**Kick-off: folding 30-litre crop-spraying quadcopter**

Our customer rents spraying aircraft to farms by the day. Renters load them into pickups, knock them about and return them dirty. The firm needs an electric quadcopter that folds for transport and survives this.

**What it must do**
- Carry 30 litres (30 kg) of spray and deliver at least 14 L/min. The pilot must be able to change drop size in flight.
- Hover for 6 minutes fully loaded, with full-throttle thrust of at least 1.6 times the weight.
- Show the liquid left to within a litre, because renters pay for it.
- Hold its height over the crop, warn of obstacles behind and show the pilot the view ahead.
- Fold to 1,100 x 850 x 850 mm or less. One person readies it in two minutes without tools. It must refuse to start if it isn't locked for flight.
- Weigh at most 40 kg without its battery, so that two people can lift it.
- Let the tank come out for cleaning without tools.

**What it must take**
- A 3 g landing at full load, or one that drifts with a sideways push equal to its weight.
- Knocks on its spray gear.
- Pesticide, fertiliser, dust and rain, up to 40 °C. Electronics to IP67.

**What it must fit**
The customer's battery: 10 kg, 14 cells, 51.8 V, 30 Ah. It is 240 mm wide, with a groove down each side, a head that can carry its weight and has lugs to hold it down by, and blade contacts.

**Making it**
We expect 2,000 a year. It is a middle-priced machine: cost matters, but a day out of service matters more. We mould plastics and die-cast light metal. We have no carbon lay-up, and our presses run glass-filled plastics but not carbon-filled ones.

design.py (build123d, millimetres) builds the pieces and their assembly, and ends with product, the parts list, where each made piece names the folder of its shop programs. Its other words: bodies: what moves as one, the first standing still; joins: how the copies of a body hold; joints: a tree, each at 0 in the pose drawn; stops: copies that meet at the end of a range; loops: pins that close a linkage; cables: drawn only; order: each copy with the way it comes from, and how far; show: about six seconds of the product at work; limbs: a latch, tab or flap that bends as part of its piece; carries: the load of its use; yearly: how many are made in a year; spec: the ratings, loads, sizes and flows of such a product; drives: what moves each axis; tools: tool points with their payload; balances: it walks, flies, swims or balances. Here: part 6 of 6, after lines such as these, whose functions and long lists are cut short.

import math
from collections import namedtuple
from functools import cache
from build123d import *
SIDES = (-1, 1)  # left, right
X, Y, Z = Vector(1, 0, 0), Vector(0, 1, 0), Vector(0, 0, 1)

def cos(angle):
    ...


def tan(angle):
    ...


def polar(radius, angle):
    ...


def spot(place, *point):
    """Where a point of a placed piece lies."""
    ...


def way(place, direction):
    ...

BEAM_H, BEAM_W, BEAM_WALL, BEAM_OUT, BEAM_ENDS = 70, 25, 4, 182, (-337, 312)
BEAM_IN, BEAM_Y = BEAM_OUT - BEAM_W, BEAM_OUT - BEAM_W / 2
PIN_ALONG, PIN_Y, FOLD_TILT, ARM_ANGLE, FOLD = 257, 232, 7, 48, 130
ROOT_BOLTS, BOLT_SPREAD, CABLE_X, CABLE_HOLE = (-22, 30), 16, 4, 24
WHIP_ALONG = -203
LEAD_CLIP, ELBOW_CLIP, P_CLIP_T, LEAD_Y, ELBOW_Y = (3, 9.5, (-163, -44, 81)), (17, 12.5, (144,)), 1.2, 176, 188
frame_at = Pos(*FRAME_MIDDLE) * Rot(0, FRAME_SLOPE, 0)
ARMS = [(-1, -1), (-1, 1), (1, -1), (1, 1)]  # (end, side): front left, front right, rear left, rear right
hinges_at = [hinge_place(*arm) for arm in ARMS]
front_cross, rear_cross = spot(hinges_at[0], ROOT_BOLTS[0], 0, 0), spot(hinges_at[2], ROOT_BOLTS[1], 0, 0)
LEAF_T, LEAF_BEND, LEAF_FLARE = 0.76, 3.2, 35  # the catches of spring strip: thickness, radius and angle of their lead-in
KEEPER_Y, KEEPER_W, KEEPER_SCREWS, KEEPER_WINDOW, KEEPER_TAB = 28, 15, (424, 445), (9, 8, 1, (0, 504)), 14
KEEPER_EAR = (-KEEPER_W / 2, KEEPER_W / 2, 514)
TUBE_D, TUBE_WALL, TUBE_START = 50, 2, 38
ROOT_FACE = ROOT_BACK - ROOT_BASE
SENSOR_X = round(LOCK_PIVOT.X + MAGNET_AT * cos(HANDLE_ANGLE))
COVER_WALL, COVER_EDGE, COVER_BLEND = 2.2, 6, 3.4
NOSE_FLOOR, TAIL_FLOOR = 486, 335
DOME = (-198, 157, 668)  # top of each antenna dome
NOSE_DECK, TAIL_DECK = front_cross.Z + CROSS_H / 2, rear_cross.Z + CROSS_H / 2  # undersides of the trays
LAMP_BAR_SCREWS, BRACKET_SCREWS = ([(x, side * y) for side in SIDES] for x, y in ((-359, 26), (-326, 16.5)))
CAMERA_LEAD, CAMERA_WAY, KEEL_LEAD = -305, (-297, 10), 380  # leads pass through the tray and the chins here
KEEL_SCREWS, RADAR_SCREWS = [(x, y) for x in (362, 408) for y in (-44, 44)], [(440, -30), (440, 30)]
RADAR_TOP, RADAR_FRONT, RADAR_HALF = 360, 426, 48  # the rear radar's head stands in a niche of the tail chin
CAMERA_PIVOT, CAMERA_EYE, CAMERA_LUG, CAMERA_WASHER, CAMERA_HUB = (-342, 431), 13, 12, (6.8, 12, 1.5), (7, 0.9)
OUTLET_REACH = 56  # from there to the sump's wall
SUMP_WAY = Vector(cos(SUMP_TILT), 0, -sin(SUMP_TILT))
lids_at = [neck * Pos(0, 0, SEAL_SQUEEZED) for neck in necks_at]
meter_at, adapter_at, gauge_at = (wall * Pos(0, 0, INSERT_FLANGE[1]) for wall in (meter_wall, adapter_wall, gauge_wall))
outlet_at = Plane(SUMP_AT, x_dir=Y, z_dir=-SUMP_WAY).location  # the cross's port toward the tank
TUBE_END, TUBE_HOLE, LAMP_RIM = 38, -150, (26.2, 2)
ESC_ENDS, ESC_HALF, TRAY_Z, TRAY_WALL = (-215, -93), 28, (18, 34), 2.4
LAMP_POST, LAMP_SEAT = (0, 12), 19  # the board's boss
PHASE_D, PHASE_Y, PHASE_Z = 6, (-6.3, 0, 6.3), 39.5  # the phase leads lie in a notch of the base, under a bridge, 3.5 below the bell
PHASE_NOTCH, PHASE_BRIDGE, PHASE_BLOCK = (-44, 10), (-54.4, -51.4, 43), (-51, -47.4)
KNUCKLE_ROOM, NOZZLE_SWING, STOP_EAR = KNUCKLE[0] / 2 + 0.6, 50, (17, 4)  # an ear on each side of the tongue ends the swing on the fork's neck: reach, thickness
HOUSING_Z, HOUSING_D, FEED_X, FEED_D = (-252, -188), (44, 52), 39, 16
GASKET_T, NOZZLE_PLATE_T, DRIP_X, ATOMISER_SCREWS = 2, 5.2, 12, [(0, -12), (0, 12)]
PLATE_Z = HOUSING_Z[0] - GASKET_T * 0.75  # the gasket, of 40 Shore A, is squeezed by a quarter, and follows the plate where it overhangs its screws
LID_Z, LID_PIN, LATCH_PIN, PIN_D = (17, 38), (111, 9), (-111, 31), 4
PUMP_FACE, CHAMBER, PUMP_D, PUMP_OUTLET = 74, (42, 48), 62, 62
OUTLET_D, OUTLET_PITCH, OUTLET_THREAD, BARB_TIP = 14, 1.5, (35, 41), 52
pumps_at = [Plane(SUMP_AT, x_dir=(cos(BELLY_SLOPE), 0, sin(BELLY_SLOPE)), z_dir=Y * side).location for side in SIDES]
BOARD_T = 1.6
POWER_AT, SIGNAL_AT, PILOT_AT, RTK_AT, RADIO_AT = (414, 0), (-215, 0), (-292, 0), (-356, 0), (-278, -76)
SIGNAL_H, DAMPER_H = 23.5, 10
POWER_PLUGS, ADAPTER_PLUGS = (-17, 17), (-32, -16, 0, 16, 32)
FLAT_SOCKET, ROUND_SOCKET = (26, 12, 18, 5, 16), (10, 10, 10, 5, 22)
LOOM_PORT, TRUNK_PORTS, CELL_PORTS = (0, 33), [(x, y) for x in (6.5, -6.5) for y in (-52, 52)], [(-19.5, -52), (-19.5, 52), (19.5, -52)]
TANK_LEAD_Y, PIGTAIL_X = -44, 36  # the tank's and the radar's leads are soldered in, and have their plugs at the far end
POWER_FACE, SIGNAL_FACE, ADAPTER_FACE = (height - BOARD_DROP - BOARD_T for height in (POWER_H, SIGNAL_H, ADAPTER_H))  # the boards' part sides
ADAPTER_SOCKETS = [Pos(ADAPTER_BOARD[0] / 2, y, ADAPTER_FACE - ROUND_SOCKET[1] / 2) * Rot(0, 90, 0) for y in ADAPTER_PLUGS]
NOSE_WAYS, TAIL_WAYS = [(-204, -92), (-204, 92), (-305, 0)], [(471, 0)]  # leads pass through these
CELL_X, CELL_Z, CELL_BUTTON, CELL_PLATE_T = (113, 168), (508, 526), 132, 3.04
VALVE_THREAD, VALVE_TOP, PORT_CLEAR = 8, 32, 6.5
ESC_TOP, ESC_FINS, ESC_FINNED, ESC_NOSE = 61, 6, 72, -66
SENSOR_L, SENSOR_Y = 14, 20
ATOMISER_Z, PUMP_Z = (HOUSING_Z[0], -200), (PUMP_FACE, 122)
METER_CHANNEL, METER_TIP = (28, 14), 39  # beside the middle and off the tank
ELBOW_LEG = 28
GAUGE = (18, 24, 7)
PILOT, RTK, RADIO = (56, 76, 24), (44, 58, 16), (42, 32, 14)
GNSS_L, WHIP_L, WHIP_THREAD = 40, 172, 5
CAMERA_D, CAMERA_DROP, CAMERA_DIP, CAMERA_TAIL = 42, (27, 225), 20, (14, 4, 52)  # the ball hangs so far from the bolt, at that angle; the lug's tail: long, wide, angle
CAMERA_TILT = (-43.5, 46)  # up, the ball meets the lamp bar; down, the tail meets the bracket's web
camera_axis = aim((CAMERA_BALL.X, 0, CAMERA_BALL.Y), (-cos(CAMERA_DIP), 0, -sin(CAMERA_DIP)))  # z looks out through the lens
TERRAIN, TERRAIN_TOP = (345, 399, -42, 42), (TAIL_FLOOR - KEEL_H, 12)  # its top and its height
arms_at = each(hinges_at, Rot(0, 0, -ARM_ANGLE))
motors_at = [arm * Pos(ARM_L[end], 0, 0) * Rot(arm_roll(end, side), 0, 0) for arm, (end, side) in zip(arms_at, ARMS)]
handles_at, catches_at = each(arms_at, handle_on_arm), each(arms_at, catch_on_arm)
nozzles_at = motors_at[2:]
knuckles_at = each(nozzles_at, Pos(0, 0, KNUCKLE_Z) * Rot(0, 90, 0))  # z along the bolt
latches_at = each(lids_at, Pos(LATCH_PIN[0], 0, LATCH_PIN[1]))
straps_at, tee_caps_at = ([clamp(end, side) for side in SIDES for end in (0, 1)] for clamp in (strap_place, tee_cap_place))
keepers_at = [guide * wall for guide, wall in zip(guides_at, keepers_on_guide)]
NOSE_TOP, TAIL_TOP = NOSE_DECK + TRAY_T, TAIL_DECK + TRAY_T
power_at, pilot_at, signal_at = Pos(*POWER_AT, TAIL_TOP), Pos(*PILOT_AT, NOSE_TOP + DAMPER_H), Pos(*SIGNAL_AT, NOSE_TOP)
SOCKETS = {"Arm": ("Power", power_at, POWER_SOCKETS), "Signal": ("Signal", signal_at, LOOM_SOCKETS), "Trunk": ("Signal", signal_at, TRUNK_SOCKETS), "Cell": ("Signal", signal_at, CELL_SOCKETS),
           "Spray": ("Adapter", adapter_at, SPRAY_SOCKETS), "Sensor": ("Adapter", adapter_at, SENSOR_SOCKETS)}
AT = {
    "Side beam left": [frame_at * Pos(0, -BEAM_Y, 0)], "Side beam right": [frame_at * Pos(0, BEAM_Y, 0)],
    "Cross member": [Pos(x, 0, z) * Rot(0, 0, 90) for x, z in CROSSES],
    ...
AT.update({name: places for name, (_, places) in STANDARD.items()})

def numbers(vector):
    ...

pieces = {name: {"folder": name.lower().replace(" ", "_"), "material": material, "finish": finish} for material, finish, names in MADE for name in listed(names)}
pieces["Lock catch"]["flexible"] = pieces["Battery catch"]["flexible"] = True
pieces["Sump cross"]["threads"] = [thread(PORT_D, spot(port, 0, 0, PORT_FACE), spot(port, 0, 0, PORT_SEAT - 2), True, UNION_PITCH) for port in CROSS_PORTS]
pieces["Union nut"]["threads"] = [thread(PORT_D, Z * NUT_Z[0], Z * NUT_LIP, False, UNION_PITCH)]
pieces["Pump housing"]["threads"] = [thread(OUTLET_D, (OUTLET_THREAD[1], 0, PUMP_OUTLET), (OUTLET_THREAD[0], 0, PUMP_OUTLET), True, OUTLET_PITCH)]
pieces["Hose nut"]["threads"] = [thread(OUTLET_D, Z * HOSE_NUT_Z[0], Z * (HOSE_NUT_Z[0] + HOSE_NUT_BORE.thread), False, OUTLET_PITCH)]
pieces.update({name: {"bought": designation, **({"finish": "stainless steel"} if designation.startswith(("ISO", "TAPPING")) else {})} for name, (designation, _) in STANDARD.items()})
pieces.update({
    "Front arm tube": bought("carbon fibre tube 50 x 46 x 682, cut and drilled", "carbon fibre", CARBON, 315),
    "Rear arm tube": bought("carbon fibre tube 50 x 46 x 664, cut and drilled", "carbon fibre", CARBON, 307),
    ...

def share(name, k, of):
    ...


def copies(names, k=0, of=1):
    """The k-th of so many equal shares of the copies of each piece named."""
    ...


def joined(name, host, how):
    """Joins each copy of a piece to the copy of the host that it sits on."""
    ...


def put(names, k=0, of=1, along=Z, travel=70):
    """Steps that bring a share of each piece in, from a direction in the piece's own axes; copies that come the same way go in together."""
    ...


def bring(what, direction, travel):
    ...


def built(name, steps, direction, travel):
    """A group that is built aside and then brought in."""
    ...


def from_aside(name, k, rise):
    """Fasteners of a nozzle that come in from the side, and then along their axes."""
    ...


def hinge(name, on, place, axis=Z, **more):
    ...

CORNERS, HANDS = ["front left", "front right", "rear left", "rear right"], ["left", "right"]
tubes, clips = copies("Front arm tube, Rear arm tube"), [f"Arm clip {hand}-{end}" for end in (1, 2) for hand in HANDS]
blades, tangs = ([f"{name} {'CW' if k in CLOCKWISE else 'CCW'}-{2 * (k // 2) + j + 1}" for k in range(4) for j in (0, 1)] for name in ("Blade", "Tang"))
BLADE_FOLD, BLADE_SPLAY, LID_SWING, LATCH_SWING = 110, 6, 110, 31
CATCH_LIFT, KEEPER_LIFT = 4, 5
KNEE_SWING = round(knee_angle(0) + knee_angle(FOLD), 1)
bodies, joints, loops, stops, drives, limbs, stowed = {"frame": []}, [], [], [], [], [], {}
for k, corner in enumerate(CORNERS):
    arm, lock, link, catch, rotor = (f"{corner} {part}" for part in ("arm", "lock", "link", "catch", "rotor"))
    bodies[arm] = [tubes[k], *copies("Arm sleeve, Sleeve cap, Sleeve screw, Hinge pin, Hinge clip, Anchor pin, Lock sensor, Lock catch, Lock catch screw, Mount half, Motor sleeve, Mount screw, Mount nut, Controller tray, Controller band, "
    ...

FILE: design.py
for k, hand in enumerate(HANDS):
    arm, nozzle, spinner, pump, lid, latch = f"rear {hand} arm", *(f"{hand} {part}" for part in ("nozzle", "spray disc", "pump", "lid", "latch"))
    bodies[arm] += copies("Knuckle fork, Stalk screw, Stalk nut, Knuckle bolt, Knuckle nut", k, 2)
    stops += [{"joint": nozzle, "at": end * NOZZLE_SWING, "between": copies("Nozzle stalk, Knuckle fork", k, 2)} for end in SIDES]
    bodies[nozzle] = copies("Nozzle stalk, Knuckle washer, Nozzle housing, Housing screw, Drip valve, Atomiser motor, Nozzle gasket, Nozzle plate, Nozzle plate screw", k, 2)
    bodies[spinner], bodies[pump] = copies("Atomiser shaft, Spray disc, Disc washer, Disc screw", k, 2), copies("Pump shaft, Impeller, Impeller washer, Impeller screw", k, 2)
    bodies[lid], bodies[latch] = copies("Lid, Latch pin, Vent valve", k, 2), copies("Lid latch", k, 2)
    root = KEEPER_SCREWS[1] + 5
    limbs.append({"name": f"{hand} battery catch", "of": f"Battery catch-{k + 1}", "box": [[-KEEPER_W, root, -1], [KEEPER_W, KEEPER_EAR[2] + 20, 15]], "at": numbers(spot(keepers_at[k], 0, root, LEAF_T)),
                  "axis": numbers(way(keepers_at[k], X)), "range": [0, KEEPER_LIFT]})
    joints += [hinge(nozzle, arm, knuckles_at[k], range=[-NOZZLE_SWING, NOZZLE_SWING], holds_by=[f"Knuckle washer-{2 * k + 1}", f"Knuckle fork-{k + 1}"]),
               hinge(spinner, nozzle, AT["Spray disc"][k], -Z), hinge(pump, "frame", pumps_at[k] * Pos(0, 0, PUMP_OUTLET), -Z),  # the way that tightens their screws
               hinge(lid, "frame", lids_at[k] * Pos(LID_PIN[0], 0, LID_PIN[1]), Y, range=[0, LID_SWING], after={latch: LATCH_SWING}, holds_by=copies("Lid latch, Filler collar", k, 2)),
               hinge(latch, lid, latches_at[k], Y, range=[0, LATCH_SWING], holds_by=copies("Lid latch, Filler collar", k, 2))]
    drives += [{"joint": spinner, "by": copies("Atomiser motor, Atomiser shaft", k, 2), "rated": 0.4, "peak": 0.6, "speed": 12000 * 6},
               {"joint": pump, "by": copies("Pump motor, Pump shaft", k, 2), "rated": 0.04, "peak": 0.08, "speed": 7000 * 6}]
bodies["camera"] = copies("Camera, Camera washer")
joints.append(hinge("camera", "frame", Pos(CAMERA_PIVOT[0], 0, CAMERA_PIVOT[1]), -Y, range=list(CAMERA_TILT), holds_by=["Camera washer-1", "Camera bracket-1"]))
stops += [{"joint": "camera", "at": angle, "between": ["Camera-1", stop]} for angle, stop in zip(CAMERA_TILT, ("Lamp bar-1", "Camera bracket-1"))]

# Every screw in a tapped metal hole is set with medium threadlocker, which no join names
joins = [
    *joined("Hinge bush", "Hinge root", "press"), *joined("Lock pivot", "Hinge root", "press"), *joined("Lock sensor", "Front arm tube, Rear arm tube", "glue"), *joined("Hinge clip", "Hinge pin", "snap"),
    *joined("Link pin", "Eye bolt", "press"), *joined("Knee pin", "Lock handle", "press"), *joined("Anchor pin", "Arm sleeve", "press"), *joined("Lock magnet", "Lock handle", "glue"),
    *([tube, clamp, "clamp"] for k, tube in enumerate(tubes) for clamp in copies("Arm sleeve, Sleeve cap, Mount half, Controller tray, Controller band", k, 4)),
    *joined("Hinge pin", "Arm sleeve", "press"), *joined("Root dowel", "Hinge root", "press"), *joined("Diamond pin", "Hinge root", "press"), *joined("Motor sleeve", "Mount half", "press"),
    *joined("Crush sleeve", "Side beam left, Side beam right", "glue"), *joined("Beam trim", "Side beam left, Side beam right", "press"),
    *(join for kind, (unit, _, _) in SOCKETS.items() for join in (*joined(f"{kind} socket", f"{unit} board", "solder"), *joined(f"{kind} plug", f"{kind} socket", "press"))),
    *([f"{unit} potting-1", f"{unit} case-1", "glue"] for unit in ("Power", "Signal", "Adapter")), *joined("Lamp potting", "Lamp board", "glue"),
    *joined("Fuse holder", "Power board", "solder"), *joined("Bus bar boot", "Bus bar", "press"), *joined("Well cap", "Battery socket", "press"),
    *joined("Bus bar", "Power board", "solder"),
    *(join for blade, tang, sleeve in zip(blades, tangs, copies("Blade sleeve")) for join in ([sleeve, tang, "press"], [blade, tang, "overmould"], [blade, sleeve, "overmould"])),
    *joined("Knuckle washer", "Nozzle stalk", "press"), *joined("Camera washer", "Camera", "press"),
    *joined("Tee cap", "Skid bow", "clamp"), *joined("Tee pin", "Tee cap", "press"),
    *joined("Hose elbow", "Elbow clip", "clamp"), *joined("Foot", "Skid bow", "press"), *joined("Tube strap", "Skid bow", "clamp"),
    *joined("Stator", "Motor base", "glue"), *joined("Bearing outer ring", "Motor base", "press"), *joined("Circlip", "Motor base", "snap"),
    *joined("Atomiser motor", "Nozzle housing", "glue"),  # heat-conducting epoxy fills the gap between the can and the bare bore
    *joined("Motor shaft", "Fan cap", "press"), *joined("Bearing inner ring", "Motor shaft", "press"),
    *joined("Tank outlet", "Tank", "weld"), *joined("Insert", "Tank", "weld"),
    *([ring, tail, "snap"] for ring, tail in zip(copies("Union ring"), copies("Tank outlet, Pump housing"))),
    *joined("Lid pin", "Filler collar", "press"), *joined("Latch pin", "Lid", "press"), *joined("Lid gasket", "Filler collar", "press"), *joined("Strainer", "Filler collar", "rests"),
    *(["Tank-1", cell, "rests"] for cell in copies("Front load cell, Rear load cell")),  # it lifts out; the rear cells' pegs keep it from sliding
    *joined("Satellite antenna", "Nose hood", "glue"), *joined("Nose hood", "Nose tray", "snap"), *joined("Tail hood", "Tail tray", "snap")]


def shod_bow(k):
    feet = [{"put": [foot], "along": f"Skid bow-{k + 1}"} for foot in copies("Foot", k, 2)]
    pins = [step for i in share("Tee pin", k, 2) for step in put("Tee pin", i, 4, Z * -math.copysign(1, way(tee_caps_at[i], X).Z), 50)]  # driven from below
    return [*put("Skid bow", k, 2), *feet, *put(f"Skid tee front {HANDS[k]}, Skid tee rear {HANDS[k]}", along=Y), *put("Tee cap", k, 2, Y), *pins, *put("Tee screw", k, 2, travel=50)]


def skid_steps():
    steps = [*shod_bow(0), *bring(copies("Skid tie front, Skid tie rear"), Y, 70), *built("right bow", shod_bow(1), Y, 70)]
    return steps + [*put("Skid socket front left, Skid socket rear left", along=-Y), *put("Skid socket front right, Skid socket rear right, Tube strap", along=Y), *put("Strap screw, Tee bolt, Tee nut")]


def frame_steps():
    right = built("right beam", [*put("Side beam right"), *put("Crush sleeve", 1, 2, -Z)], Y, 70)
    steps = [*put("Side beam left"), *put("Crush sleeve", 0, 2, -Z), *put("Cross member, Tie bar", along=X), *right, *put("Frame bolt"), *built("skids", skid_steps(), -Z, 200)]
    for k, corner in enumerate(CORNERS):
        steps += built(f"{corner} root", put("Hinge root, Hinge bush, Root dowel, Diamond pin", k, 4), way(hinges_at[k], -Y), 70)
    steps += [*put("Root bolt", travel=100), *put("Socket nut"), *put("Cable bush, Beam grommet, Beam trim", travel=30), *put("Arm clip left", along=-Y), *put("Arm clip right", along=Y), *put("Clip screw, Rod antenna")]
    for k, side in enumerate(SIDES):
        steps += built(f"{HANDS[k]} scale", [*put("Cell plate, Rear load cell, Cell screw", k, 2)], Z, 120)
        nuts = [{"put": [nut], "path": [numbers(way(keepers_at[k], Z * -5)), [0, -side * 30, 0]]} for nut in copies("Battery catch nut", k, 2)]
        steps += built(f"{HANDS[k]} guide", [*put("Battery guide, Battery catch, Battery catch screw", k, 2), *nuts], Y * -side, 70)
        steps += built(f"{HANDS[k]} elbow", [*put("Hose elbow", k, 2), {"put": copies("Elbow clip", k, 2), "from": numbers(Y * -side), "travel": 30}], way(frame_at, -Z), 40)
    return steps + put("Cell plate screw, Guide screw, Lead clip, P-clip screw")


def potted_unit(name, place, fitted):
    """A board with what is fitted to it is screwed into its case and cast in."""
    steps = [*put(f"{name} case"), *built(f"{name.lower()} board", [*put(f"{name} board"), *fitted], way(place, -Z), 70), *put(f"{name} board screw"), {"put": copies(f"{name} potting"), "in_place": "poured"}]
    return {"group": f"{name.lower()} unit", "steps": steps}


def electrics_steps():
    nose = [*put("Nose tray"), *put("Grommet", 0, 2), *put("Edge trim, Damper, Flight controller, Damper nut, RTK unit, Receiver, Module screw"),
            potted_unit("Signal", signal_at, put("Signal socket, Trunk socket, Cell socket")), *bring(["@signal unit"], Z, 70), *put("Signal case screw, Signal case nut")]
    power = potted_unit("Power", power_at, [*bring(copies("Arm socket"), -Z, 30), *put("Bus bar, Fuse holder"), *put("Bus bar boot", along=-X)])
    tail = [*put("Tail tray"), *bring(copies("Battery socket, Socket blades"), -X, 70), *put("Socket screw"), power, {"put": ["@power unit"], "path": [[30, 0, 0], [0, 0, 100]]},
            *put("Grommet", 1, 2), *put("Power case screw, Power case nut, Bus bar screw, Well cap, Nozzle fuse, Supply fuse, Fuse cap")]
    camera = [*put("Camera bracket"), *built("camera head", [*put("Camera"), *put("Camera washer", travel=20)], -Z, 50), *put("Camera bolt, Camera nut")]
    nose_chin = [*put("Nose chin"), *built("camera mount", camera, -Z, 70), *put("Bracket screw"), *put("Bracket nut", travel=120), *put("Lamp bar", along=-X), *put("Lamp bar screw", travel=120)]
    keel = [*put("Tail keel"), *put("Terrain radar", along=-Z), *put("Radar screw", 1, 2)]
    tail_chin = [*put("Tail chin"), *put("Rear radar", along=-Z), *put("Radar screw", 0, 2, travel=130), *built("keel", keel, -Z, 70), *put("Keel screw", travel=130)]
    return [*built("nose deck", nose, Z, 100), *built("tail deck", tail, Z, 100), *put("Front load cell, Front cell bolt, Tray bolt, Tray nut"),
            *built("nose chin", nose_chin, -Z, 130), {"group": "tail chin", "steps": tail_chin}, {"put": ["@tail chin"], "path": [[0, 0, -10], [200, 0, 0]]},
            *put("Chin screw", travel=130), *put("Chin nut"), *put("Arm plug, Signal plug, Trunk plug, Cell plug", travel=10)]


def motor_steps(k):
    up, steps = way(motors_at[k], Z), put("Motor base", k, 4)
    for bearing, then in ((2 * k, "Bearing spacer, Inner spacer"), (2 * k + 1, "Circlip, Stator")):
        steps += [*bring(copies("Bearing outer ring, Bearing inner ring", bearing, 8), up, 50), *put(then, k, 4)]
    bell = [*put("Fan cap, Motor shaft", k, 4), *put("Magnet ring", k, 4, -Z), *put("Bell screw", k, 4)]
    return steps + built(f"{CORNERS[k]} bell", bell, up, 70) + put("Shaft washer, Shaft screw", k, 4)


def nozzle_steps(k):
    return [*put("Nozzle housing", k, 2), *bring(copies("Atomiser motor, Atomiser shaft", k, 2), way(nozzles_at[k], Z), 110), *put("Nozzle gasket, Nozzle plate", k, 2, -Z),
            *put("Nozzle plate screw", k, 2), *put("Spray disc", k, 2, -Z), *put("Disc washer, Disc screw, Drip valve, Nozzle stalk", k, 2), *put("Housing screw", k, 2, travel=140),
            *put("Knuckle washer", k, 2, travel=20), *put("Knuckle fork, Knuckle nut, Knuckle bolt", k, 2)]


def arm_steps(k):
    corner, out, up = CORNERS[k], way(motors_at[k], X), way(motors_at[k], Z)
    lamp_board = [*put("Lamp board", k, 4), {"put": copies("Lamp potting", k, 4), "in_place": "poured"}]
    lamp = [*put("Lamp cap", k, 4), *built(f"{corner} lamp board", lamp_board, -out, 70), *put("Lamp screw", k, 4)]
    controller = put("Controller tray, Speed controller, Controller screw", k, 4)
    halves = [step for j in (0, 1) for step in built(f"{corner} mount {j + 1}", [*put("Mount half", 2 * k + j, 8), *put("Motor sleeve", 2 * k + j, 8, -Z, 15)], way(AT["Mount half"][2 * k + j], Y), 70)]
    steps = [*put("Arm sleeve", k, 4), *bring([tubes[k]], out, 120), *put("Lock sensor", k, 4, -X, 220), *put("Sleeve cap", k, 4, Y), *put("Sleeve screw", k, 4), *built(f"{corner} lamp", lamp, out, 50),
             *halves, *put("Mount nut, Mount screw", k, 4), *built(f"{corner} motor", motor_steps(k), up, 70), *put("Motor bolt", k, 4),
             *built(f"{corner} controller", controller, up, 70), *put("Controller band", k, 4, -Z), *put("Band screw", k, 4)]
    if k > 1:
        steps += [*built(f"{corner} nozzle", nozzle_steps(k - 2), -up, 70), *from_aside("Stalk nut", k - 2, 1), *from_aside("Stalk screw", k - 2, 20)]
    link = [*put("Eye bolt", k, 4), *put("Link nut", 2 * k + 1, 8, -Z), *put("Link nut", 2 * k, 8, -Z), *put("Link spring", k, 4, -Z), *put("Link block", k, 4, -X), *put("Link pin", k, 4, travel=20)]
    steps += [*built(f"{corner} link", link, way(arms_at[k], Y), 40), *put("Anchor pin", k, 4)]
    handle = built(f"{corner} handle", [*put("Lock handle", k, 4), *put("Lock magnet", k, 4, -Z)], way(handles_at[k], Vector(polar(1, 30))), 120)
    return [*built(f"{corner} arm", steps, out, 120), *put("Hinge pin", k, 4), *put("Hinge clip", k, 4, -Y, 40), *handle, *put("Knee pin", k, 4), *put("Lock pivot", k, 4, travel=100),
            *put("Lock catch, Lock catch screw", k, 4)]


def propeller_steps(k):
    up = way(motors_at[k], Z)
    washers = copies("Blade washer", k, 4)
    moulded = [step for j in (2 * k, 2 * k + 1) for step in built(f"blade {j + 1}", [*bring([tangs[j]], up, 30), *put("Blade sleeve", j, 8), *bring([blades[j]], up, 30)], up, 50)]
    steps = [*put("Hub plate", 2 * k, 8), *put("Blade bush, Blade spring", k, 4), *bring(washers[::2], up, 30), *moulded, *bring(washers[1::2], up, 30),
             *put("Hub plate", 2 * k + 1, 8, -Z), *put("Blade bolt, Blade nut", k, 4)]
    return built(f"{CORNERS[k]} propeller", steps, up, 70) + put("Hub screw", k, 4)


def tank_steps():
    steps = [*put("Tank, Insert"), *put("Tank outlet", along=-Z), *put("Union nut", 0, 4, -Z), *put("Union ring", 0, 3, -Z), *put("Level gauge, Gauge screw")]
    steps += [*built("cross", put("Sump cross, Union seal"), SUMP_WAY, 70), *put("Sight glass"), *put("Union nut", 3, 4)]
    for k, hand in enumerate(HANDS):
        motor = [*bring(copies("Pump motor, Pump shaft", k, 2), Z, 70), *put("Impeller", k, 2, -Z), *put("Impeller washer, Impeller screw", k, 2),
                 *put("Pump seal, Pump housing", k, 2, -Z), *put("Pump screw, Hose nut", k, 2), *put("Union nut", k + 1, 4, -Z), *put("Union ring", k + 1, 3, -Z)]
        steps += [*built(f"{hand} pump", motor, way(pumps_at[k], Z), 70), *put("Neck gasket, Filler collar, Collar screw, Lid gasket, Strainer, Lid, Vent valve", k, 2), *put("Lid latch", k, 2, -X), *put("Lid pin, Latch pin", k, 2)]
    adapter = potted_unit("Adapter", adapter_at, bring(copies("Spray socket, Sensor socket"), way(adapter_at, -Z), 30))
    return steps + [*put("Flow meter, Meter screw"), adapter, *bring(["@adapter unit"], way(adapter_at, Z), 70), *put("Adapter case screw"), *put("Spray plug, Sensor plug", travel=20)]


order = [*frame_steps(), *(step for k in range(4) for step in arm_steps(k)), *electrics_steps(), *built("tank", tank_steps(), Z, 450),
         *built("nose hood", [*put("Nose hood"), *put("Satellite antenna", along=-Z, travel=130)], Z, 200), *put("Tail hood", travel=150), *(step for k in range(4) for step in propeller_steps(k))]

DARK, HOSE = "black rubber", "#e4e4ec plastic"
CABLE_BEND = 3.2  # diameters


def run(body, d, *corners):
    """A stretch of cable on one body, with its corners rounded."""
    points = [Vector(corner) for corner in corners]
    legs = [(b - a).normalized() for a, b in zip(points, points[1:])]
    stations = [(points[0], legs[0])]
    for corner, before, after in zip(points[1:], legs, legs[1:]):
        radius, half = CABLE_BEND * d, before.get_angle(after) / 2
        apex = [(corner + (after - before).normalized() * radius * (1 / cos(half) - 1), (before + after).normalized())] if half > 15 else []
        stations += [(corner - before * radius * tan(half), before), *apex, (corner + after * radius * tan(half), after)]
    return [[body, numbers(at), numbers(direction)] for at, direction in [*stations, (points[-1], legs[-1])]]


def within(place, *points):
    """Points of a place, with z counted upward whichever way up the place stands."""
    return [spot(place, x, y, z * math.copysign(1, way(place, Z).Z)) for x, y, z in points]


def beside(side, *points):
    return [(x, side * y, z) for x, y, z in points]


def along_beam(side, *points):
    return within(frame_at, *beside(side, *points))


def lead(d, *corners, finish=DARK):
    return {"d": d, "finish": finish, "through": run("frame", d, *corners)}


def arm_lead(k, d, on_frame, gate, on_arm):
    """A lead that leaves the beam at a gate (x, z) of the root's hole, hangs free across the hinge and runs up the tube."""
    x, z = gate
    inside = within(arms_at[k], (TUBE_START + 6, x - CABLE_X, z), (TUBE_START + 160, x - CABLE_X, z))
    through = run("frame", d, *on_frame, *within(hinges_at[k], (x, ROOT_FACE - 3, z))) + run(f"{CORNERS[k]} arm", d, *inside, *within(motors_at[k], *on_arm))
    return {"d": d, "finish": DARK, "through": through}


def lock_lead(k):
    """From the Hall switch up the tube to the arm's speed controller."""
    start = within(arms_at[k], (SENSOR_X + SENSOR_L / 2, SENSOR_Y, 0), (SENSOR_X + 60, SENSOR_Y, 0))
    y = math.copysign(7.6, spot(motors_at[k].inverse(), *start[0]).Y)
    return {"d": 2, "finish": DARK, "through": run(f"{CORNERS[k]} arm", 2, *start, *within(motors_at[k], *to_controller(3.5, y, 10)))}


def to_controller(x, y, z):
    return [(TUBE_HOLE - 120, y, z), (TUBE_HOLE + x, y, z), (TUBE_HOLE + x, y, TRAY_Z[1])]


def plug_end(place, size, u=0, v=0):
    """Where a lead leaves a plug: u along the product's x, v upward."""
    return spot(place, 0, 0, size[3] + size[4]) + Vector(u, 0, v)


def from_power(side, x, v):
    """Out of the plug of an arm, at x beside the power case's middle."""
    start = plug_end(AT["Arm plug"][2 * (x > 0) + (side > 0)], FLAT_SOCKET, x - POWER_PLUGS[x > 0], v)
    return [tuple(start), tuple(start + Y * side)]


def to_rear_root(k, side, x, rise, drop, gate):
    """From the power board over the cross member and into the beam."""
    start, (u, v) = from_power(side, x, rise), gate
    turn = within(hinges_at[k], (u, PIN_Y - drop, v))[0]
    return [start[0], (start[1][0], side * drop, start[1][2]), (turn.X, turn.Y, start[1][2]), turn]


def to_beam_end(side, x, rise, y, z):
    """From the power board round the tray's edge and into the beam's open end."""
    start = from_power(side, x, rise)
    entry = along_beam(side, (BEAM_ENDS[1] + 30 + x, y, z))[0]
    return [start[0], (start[1][0], side * (y - 22), start[1][2]), entry]


def over_signal(port, size, arch, u=0):
    """The top of a plug in the nose, and the height above it at which its lead bends over."""
    top = spot(signal_at, port[0] + u, port[1], SIGNAL_FACE + BOARD_T + sum(size[2:]))
    return [top, top + Z * arch]


def to_signal(port, x, y, arch=17):
    """Up through the nose tray's slot at x and y, and over into a round plug."""
    top, above = over_signal(port, ROUND_SOCKET, arch)
    return [(x, math.copysign(y, port[1]), NOSE_DECK - 8), (x, math.copysign(y, port[1]), above.Z), above, top]


def from_loom(u, arch, x, y, z):
    """Out of the flat plug, and over and down to a point."""
    top, above = over_signal(LOOM_PORT, FLAT_SOCKET, arch, u)
    return [top, above, (x, y, above.Z), (x, y, z)]


def from_adapter(plug):
    start = plug_end(adapter_at * ADAPTER_SOCKETS[plug], ROUND_SOCKET)
    return [start, start + way(adapter_at, X) * (58 + 10 * abs(plug - 2))]


# Rails: 51.8 V (58.8 V full) and 300 A from the battery socket by two bus bars to the power board. Its four arm plugs give each speed controller
# its pair (8 mm2, 68 A, 150 A for seconds). Cartridge fuses, which break the 1 kA of a chafed lead, guard each atomiser (10 A, fuse 15), the tank's adapter
# board (2 A, fuse 4: pumps, and 12 V for flow meter and level gauge) and the nose (1 A, fuse 4). The connector board there feeds the flight controller
# through a fuse and a surge filter of its own. Two 100 V converters make 12 V for camera and lamp bar (0.85 A), and 12 V for receiver, RTK unit and radars (0.8 A),
# with 5 V for the load cells and their 24-bit converter, which the flight controller reads by SPI. Each speed controller drives its motor by
# three phases (8 mm2, 102 A, 165 A for seconds), without encoder or brake, feeds its arm's lamp and reports its lock.
# Commands: the motor bus (CAN) joins the flight controller to the four speed controllers and to nothing else, and each of them has a PWM wire of its own
# to fall back on. The spray bus (CAN, on the second isolated port) has atomisers, pumps, flow meter, level gauge and radars; it shares no copper and no lead
# with the motor bus. The receiver has a serial lead of its own.
# There is no stop button on an aircraft: the handset disarms the drives, an open arm lock keeps them disarmed, and the battery has the main switch and the
# cells' protection. Each arm's loom is made and tested on the bench and drawn in from the tail, small ends first: lugs for the controller's screw terminals,
# and a round plug for the nose. Hoses are 10 x 8 polyurethane. The bought units' own sealed plugs aren't drawn
cables = []
for k, (end, side) in enumerate(ARMS):
    root, motor, arm = hinges_at[k], motors_at[k], f"{CORNERS[k]} arm"
    if end > 0:
        for j in (0, 1):
            gate = (CABLE_X - 3.2 + 6.4 * j, 2)
            cables.append(arm_lead(k, 6, to_rear_root(k, side, -25.5 + 6.1 * j, 1.5, 97 + 7 * j, gate), gate, to_controller(-3, 3.3 * SIDES[j], 4)))
        cables.append(arm_lead(k, 4, to_rear_root(k, side, -13, 0, 110, (CABLE_X, 7)), (CABLE_X, 7), to_controller(4, 0, -2)))
        nozzle, tip = f"{HANDS[side > 0]} nozzle", [(TUBE_HOLE - 120, 10, -8), (-40, 10, -8), (10, 8, 0), (55, 8, 0), (55, 8, -40), (49, 8, -52)]
        cables.append(arm_lead(k, 4, to_rear_root(k, side, -8.5, 0, 115, (CABLE_X, -4)), (CABLE_X, -4), tip))  # supply and spray bus
        cables[-1]["through"] += run(nozzle, 4, *within(motor, (20, 0, -100), (0, 0, -122), (0, 0, ATOMISER_Z[1])))  # lead and hose hang free across the knuckle
        feed = [spot(meter_at, METER_TIP + reach, -side * METER_CHANNEL[0], METER_CHANNEL[1]) for reach in (0, 36)]
        elbow = AT["Hose elbow"][side > 0]
        link = run("frame", 10, *feed, *(spot(elbow, 0, ELBOW_LEG + reach, 0) for reach in (30, 0)))
        hose = run("frame", 10, *(spot(elbow, ELBOW_LEG + reach, 0, 0) for reach in (0, 12)), *within(root, (-50, 38, -6), (-36, 36, -4)))
        hose += run(arm, 10, *within(arms_at[k], (TUBE_START + 30, 0, -13), (TUBE_START + 160, 0, -13)),
                    *within(motor, (TUBE_HOLE + 50, 0, -13), (-20, 0, 8), (56.5, 0, 8), (56.5, 0, -30)))
        hose += run(nozzle, 10, *within(motor, (FEED_X, 0, -146), (FEED_X, 0, HOUSING_Z[1] + VALVE_TOP)))
        inlet = run("frame", 10, *(spot(pumps_at[side > 0], BARB_TIP + reach, 0, PUMP_OUTLET) for reach in (0, 19)),
                    *(spot(meter_at, -METER_TIP - reach, -side * METER_CHANNEL[0], METER_CHANNEL[1]) for reach in (19, 0)))
        cables += [{"d": 10, "finish": HOSE, "through": through} for through in (inlet, link, hose)]
    else:
        for j in (0, 1):
            gate, y = (CABLE_X - 3, 6.4 * j - 3.2), BEAM_Y - 3.2 + 6.4 * j
            way_in = [*to_beam_end(side, 10 + 6.4 * j, 0, y, -14), *along_beam(side, (100, y, -14), (-150, BEAM_Y - 4, 2 + 6.4 * j)), *within(root, (-40, PIN_Y - BEAM_Y + 4, gate[1]), (gate[0], PIN_Y - BEAM_Y + 4, gate[1]))]
            cables.append(arm_lead(k, 6, way_in, gate, to_controller(-3, 3.3 * SIDES[j], 4)))
        gate = (CABLE_X + 3.5, 0)
        low = within(root, (gate[0], PIN_Y - 90, 0))[0]
        cables.append(arm_lead(k, 4, [*to_signal(TRUNK_PORTS[2 + k], -199, 90, 21)[::-1], low], gate, to_controller(4, 0, -2)))
    cables.append(lock_lead(k))
    for y in PHASE_Y:
        cables.append({"d": PHASE_D, "finish": DARK, "through": run(arm, PHASE_D, *within(motor, (ESC_NOSE, y, PHASE_Z), (PHASE_BLOCK[0], y, PHASE_Z)))})
    cables.append({"d": 3, "finish": DARK, "through": run(arm, 3, *within(motor, (TUBE_HOLE + 7.4, 0, TRAY_Z[1]), (TUBE_HOLE + 7.4, 0, 11), (-60, -9, 15), (TUBE_END + LAMP_SEAT - BOARD_T, -9, 12)))})
RADIO_SIDE, RADIO_END, RADIO_Z = RADIO_AT[1] - RADIO[1] / 2, RADIO_AT[0] + RADIO[0] / 2, NOSE_TOP + 7.5
RADIO_LEADS = [[(RADIO_AT[0], RADIO_SIDE - 14, RADIO_Z), (RADIO_AT[0], RADIO_SIDE, RADIO_Z)], [(-250, 96, RADIO_Z + 4), (-250, -68, RADIO_Z + 4), (RADIO_END, -68, RADIO_Z + 4)]]  # from its antennas

for side in SIDES:
    hand = side > 0
    cables += [
        lead(4, *to_beam_end(side, 25, 0, BEAM_Y, -14)[:2], *along_beam(side, (BEAM_ENDS[1] + 55, BEAM_Y, 16), (120, BEAM_Y, 16), (-150, BEAM_Y + 4, -4)),
             *within(hinges_at[hand], (-36, PIN_Y - BEAM_Y - 3, -7), (CABLE_X + 1, PIN_Y - BEAM_Y - 3, -7), (CABLE_X + 1, PIN_Y - 95, -7)), *to_signal(TRUNK_PORTS[hand], -191, 95)),  # supply and motor bus on the left, spray bus on the right
        lead(3, *beside(side, (CELL_X[1], BEAM_IN + 6, 517), (186, BEAM_IN + 6, 517), (184, 151, 490), (170, 151, 418)), *along_beam(side, *((x, LEAD_Y, -BEAM_H / 2 - P_CLIP_T - LEAD_CLIP[0] / 2) for x in (102, -180))),
             *beside(side, (-146, 130, 482), (-214, 92, 490)), *to_signal(CELL_PORTS[hand], -214, 92)[1:]),
        lead(2, (DOME[0], side * DOME[1], DOME[2] - COVER_WALL - GNSS_L), *beside(side, (DOME[0], DOME[1], 602), (-250, 150, 600), (-262, 90, 598), (RTK_AT[0] + 22, 62, 590), (RTK_AT[0], 50, NOSE_TOP + 8), (RTK_AT[0], RTK[1] / 2, NOSE_TOP + 8))),
        lead(2, *along_beam(side, (WHIP_ALONG, BEAM_Y, WHIP_THREAD - BEAM_H / 2), (WHIP_ALONG, BEAM_Y, -18), (-300, BEAM_Y, -19), (BEAM_ENDS[0] - 14, BEAM_Y, -19)), (-280, side * 150, 572), *RADIO_LEADS[hand]),
        lead(4, *from_adapter(2 + 2 * side), (212, side * 50, 392), (170, side * 80, 376), spot(pumps_at[hand], 90, 0, 104), spot(pumps_at[hand], PUMP_D / 2, 0, 104))]
PILOT_Z, PIGTAIL_Z = NOSE_TOP + DAMPER_H, TAIL_TOP + POWER_FACE


def camera_lead(y, *on_frame):
    """It hangs free behind the camera's pivot, and runs up through chin and tray to just under the flight controller."""
    back = [spot(camera_axis, 0, 0, -CAMERA_D / 2 - reach) + Y * y for reach in (0, 4)]
    way_up = [(CAMERA_WAY[0], y, z) for z in (NOSE_FLOOR - 8, NOSE_FLOOR + 20)] + [(CAMERA_LEAD - 0.8, y, z) for z in (NOSE_DECK - 20, RADIO_Z)]
    return {"d": 3, "finish": DARK, "through": run("camera", 3, *back) + run("frame", 3, *way_up, *on_frame)}


LAMP_BAR_X, RADAR_X = LAMP_BAR_SCREWS[0][0], RADAR_SCREWS[0][0]
cables += [
    lead(3, *from_adapter(2), (200, 0, 402), spot(meter_at, 52, 0, 14), spot(meter_at, 25.4, 0, 14)),
    lead(3, *from_adapter(3), (196, 40, 404), (170, 139, 390), spot(gauge_at, -6, -50, 6), spot(gauge_at, -6, -GAUGE[1] / 2, 5)),
    lead(4, from_adapter(1)[0], spot(adapter_at, 70, ADAPTER_PLUGS[1], ADAPTER_FACE - ROUND_SOCKET[1] / 2), (206, -22, 420), (204, -130, 420), (222, -130, 382), (326, -130, 382), (326, -60, 420),
         (326, -56, PIGTAIL_Z - 2), (352, TANK_LEAD_Y - 2, PIGTAIL_Z - 2), (360, TANK_LEAD_Y, PIGTAIL_Z - 2), (POWER_AT[0] - PIGTAIL_X, TANK_LEAD_Y, PIGTAIL_Z - 2)),  # round the battery bay
    lead(2, (front_cross.X, -30, NOSE_TOP + 8), (front_cross.X, -62, NOSE_TOP + 8), (-184, -74, NOSE_TOP + 8), *to_signal(CELL_PORTS[2], -184, 74, 10)[1:]),
    camera_lead(1.6, *from_loom(0, 13, -256, 1.6, RADIO_Z)[::-1]),  # the camera's supply
    camera_lead(-1.6, (-292, -14, RADIO_Z), (-292, RADIO_SIDE + RADIO[1], RADIO_Z)),
    lead(2, (LAMP_BAR_X, 0, NOSE_FLOOR), (LAMP_BAR_X, 0, 506), (CAMERA_LEAD + 2, 0, 522), (CAMERA_LEAD + 2, 0, RADIO_Z - 1), (-284, 5, RADIO_Z - 1), *from_loom(2.5, 8, -253, 5, RADIO_Z - 1)[::-1]),  # the lamps'
    lead(3, (KEEL_LEAD, 0, TERRAIN_TOP[0]), (KEEL_LEAD, 0, 384), (RADAR_X, -3, 384), (RADAR_X, -3, RADAR_TOP)),  # from one radar to the other
    lead(3, (RADAR_X, 3, RADAR_TOP), (RADAR_X, 3, 396), (*TAIL_WAYS[0], 430), (*TAIL_WAYS[0], PIGTAIL_Z - 1.5), (POWER_AT[0] + PIGTAIL_X, 0, PIGTAIL_Z - 1.5)),
    lead(4, *from_loom(-10, 14, PILOT_AT[0] + 18, 30, PILOT_Z + PILOT[2])),  # supply, motor bus and PWM
    lead(4, *from_loom(-5, 19, PILOT_AT[0] + 18, 20, PILOT_Z + PILOT[2])),  # spray bus and SPI
    lead(3, *from_loom(5, 24, RTK_AT[0] + 12, 20, NOSE_TOP + RTK[2])),
    lead(3, (PILOT_AT[0] - PILOT[0] / 2, 0, PILOT_Z + 3), (RTK_AT[0] + RTK[0] / 2, 0, PILOT_Z + 3)),
    lead(3, *from_loom(10, 18, RADIO_AT[0] + 10, RADIO_AT[1], NOSE_TOP + RADIO[2])),
    lead(3, *((RADIO_AT[0] - 10, y, z) for y, z in ((RADIO_AT[1], NOSE_TOP + RADIO[2]), (RADIO_AT[1], PILOT_Z + 36), (-28, PILOT_Z + 36), (-28, PILOT_Z + PILOT[2]))))]  # serial

flows = [*({"of": "water", "bar": 1, "in": numbers(spot(outlet_at, 0, 0, OUTLET_REACH)), "out": numbers(spot(pump, BARB_TIP - 1, 0, PUMP_OUTLET)), "bore": 5.5} for pump in pumps_at),
         *({"of": "water", "bar": 1, "in": numbers(spot(nozzle, FEED_X, 0, HOUSING_Z[1] + VALVE_TOP - 1)), "out": numbers(spot(nozzle, DRIP_X, 0, PLATE_Z - NOZZLE_PLATE_T + 0.5)), "bore": 3} for nozzle in nozzles_at)]
spinning = [drive["joint"] for drive in drives]
product = {
    "name": "Folding 30-litre crop-spraying quadcopter",
    "yearly": 2000,
    "pieces": pieces, "bodies": bodies, "joins": joins, "joints": joints, "loops": loops, "stops": stops, "limbs": limbs, "drives": drives, "cables": cables, "order": order,
    "balances": True,
    "tools": [{"on": "Tank-1", "at": [30, 0, 540], "payload_kg": 30}],
    "show": [
        {"move": {f"{hand} latch": LATCH_SWING for hand in HANDS}, "seconds": 0.2}, {"move": {f"{hand} lid": LID_SWING for hand in HANDS}, "seconds": 0.6},
        {"move": {f"{hand} lid": 0 for hand in HANDS}, "seconds": 0.5}, {"move": {f"{hand} latch": 0 for hand in HANDS}, "seconds": 0.2},
        {"move": {"camera": 30, **{f"{hand} nozzle": 25 * side for hand, side in zip(HANDS, SIDES)}}, "seconds": 0.4},
        {"move": {name: 1440 for name in spinning}, "seconds": 2.2, "steady": True}, {"move": {"camera": 0, **{f"{hand} nozzle": 0 for hand in HANDS}}, "seconds": 0.3},
        {"move": {**stowed, **{f"{corner} catch": CATCH_LIFT for corner in CORNERS}}, "seconds": 0.6},
        *({"move": {f"{corner} link": KNEE_SWING for corner in pair}, "seconds": 1} for pair in (CORNERS[2:], CORNERS[:2]))],
    "carries": [{"on": ["Tank-1"], "newtons": 300}, {"on": copies("Battery guide"), "newtons": 300}],  # the liquid; the battery in a landing of 3 g
    # IP67 is the rating of the modules: the boards are potted in their cases, behind sealed plugs; the lamp boards are cast in clear resin
    "spec": {"grams": 29800, "size": [None, None, 752], "volts": 51.8, "ip": 67, "flows": flows},
}
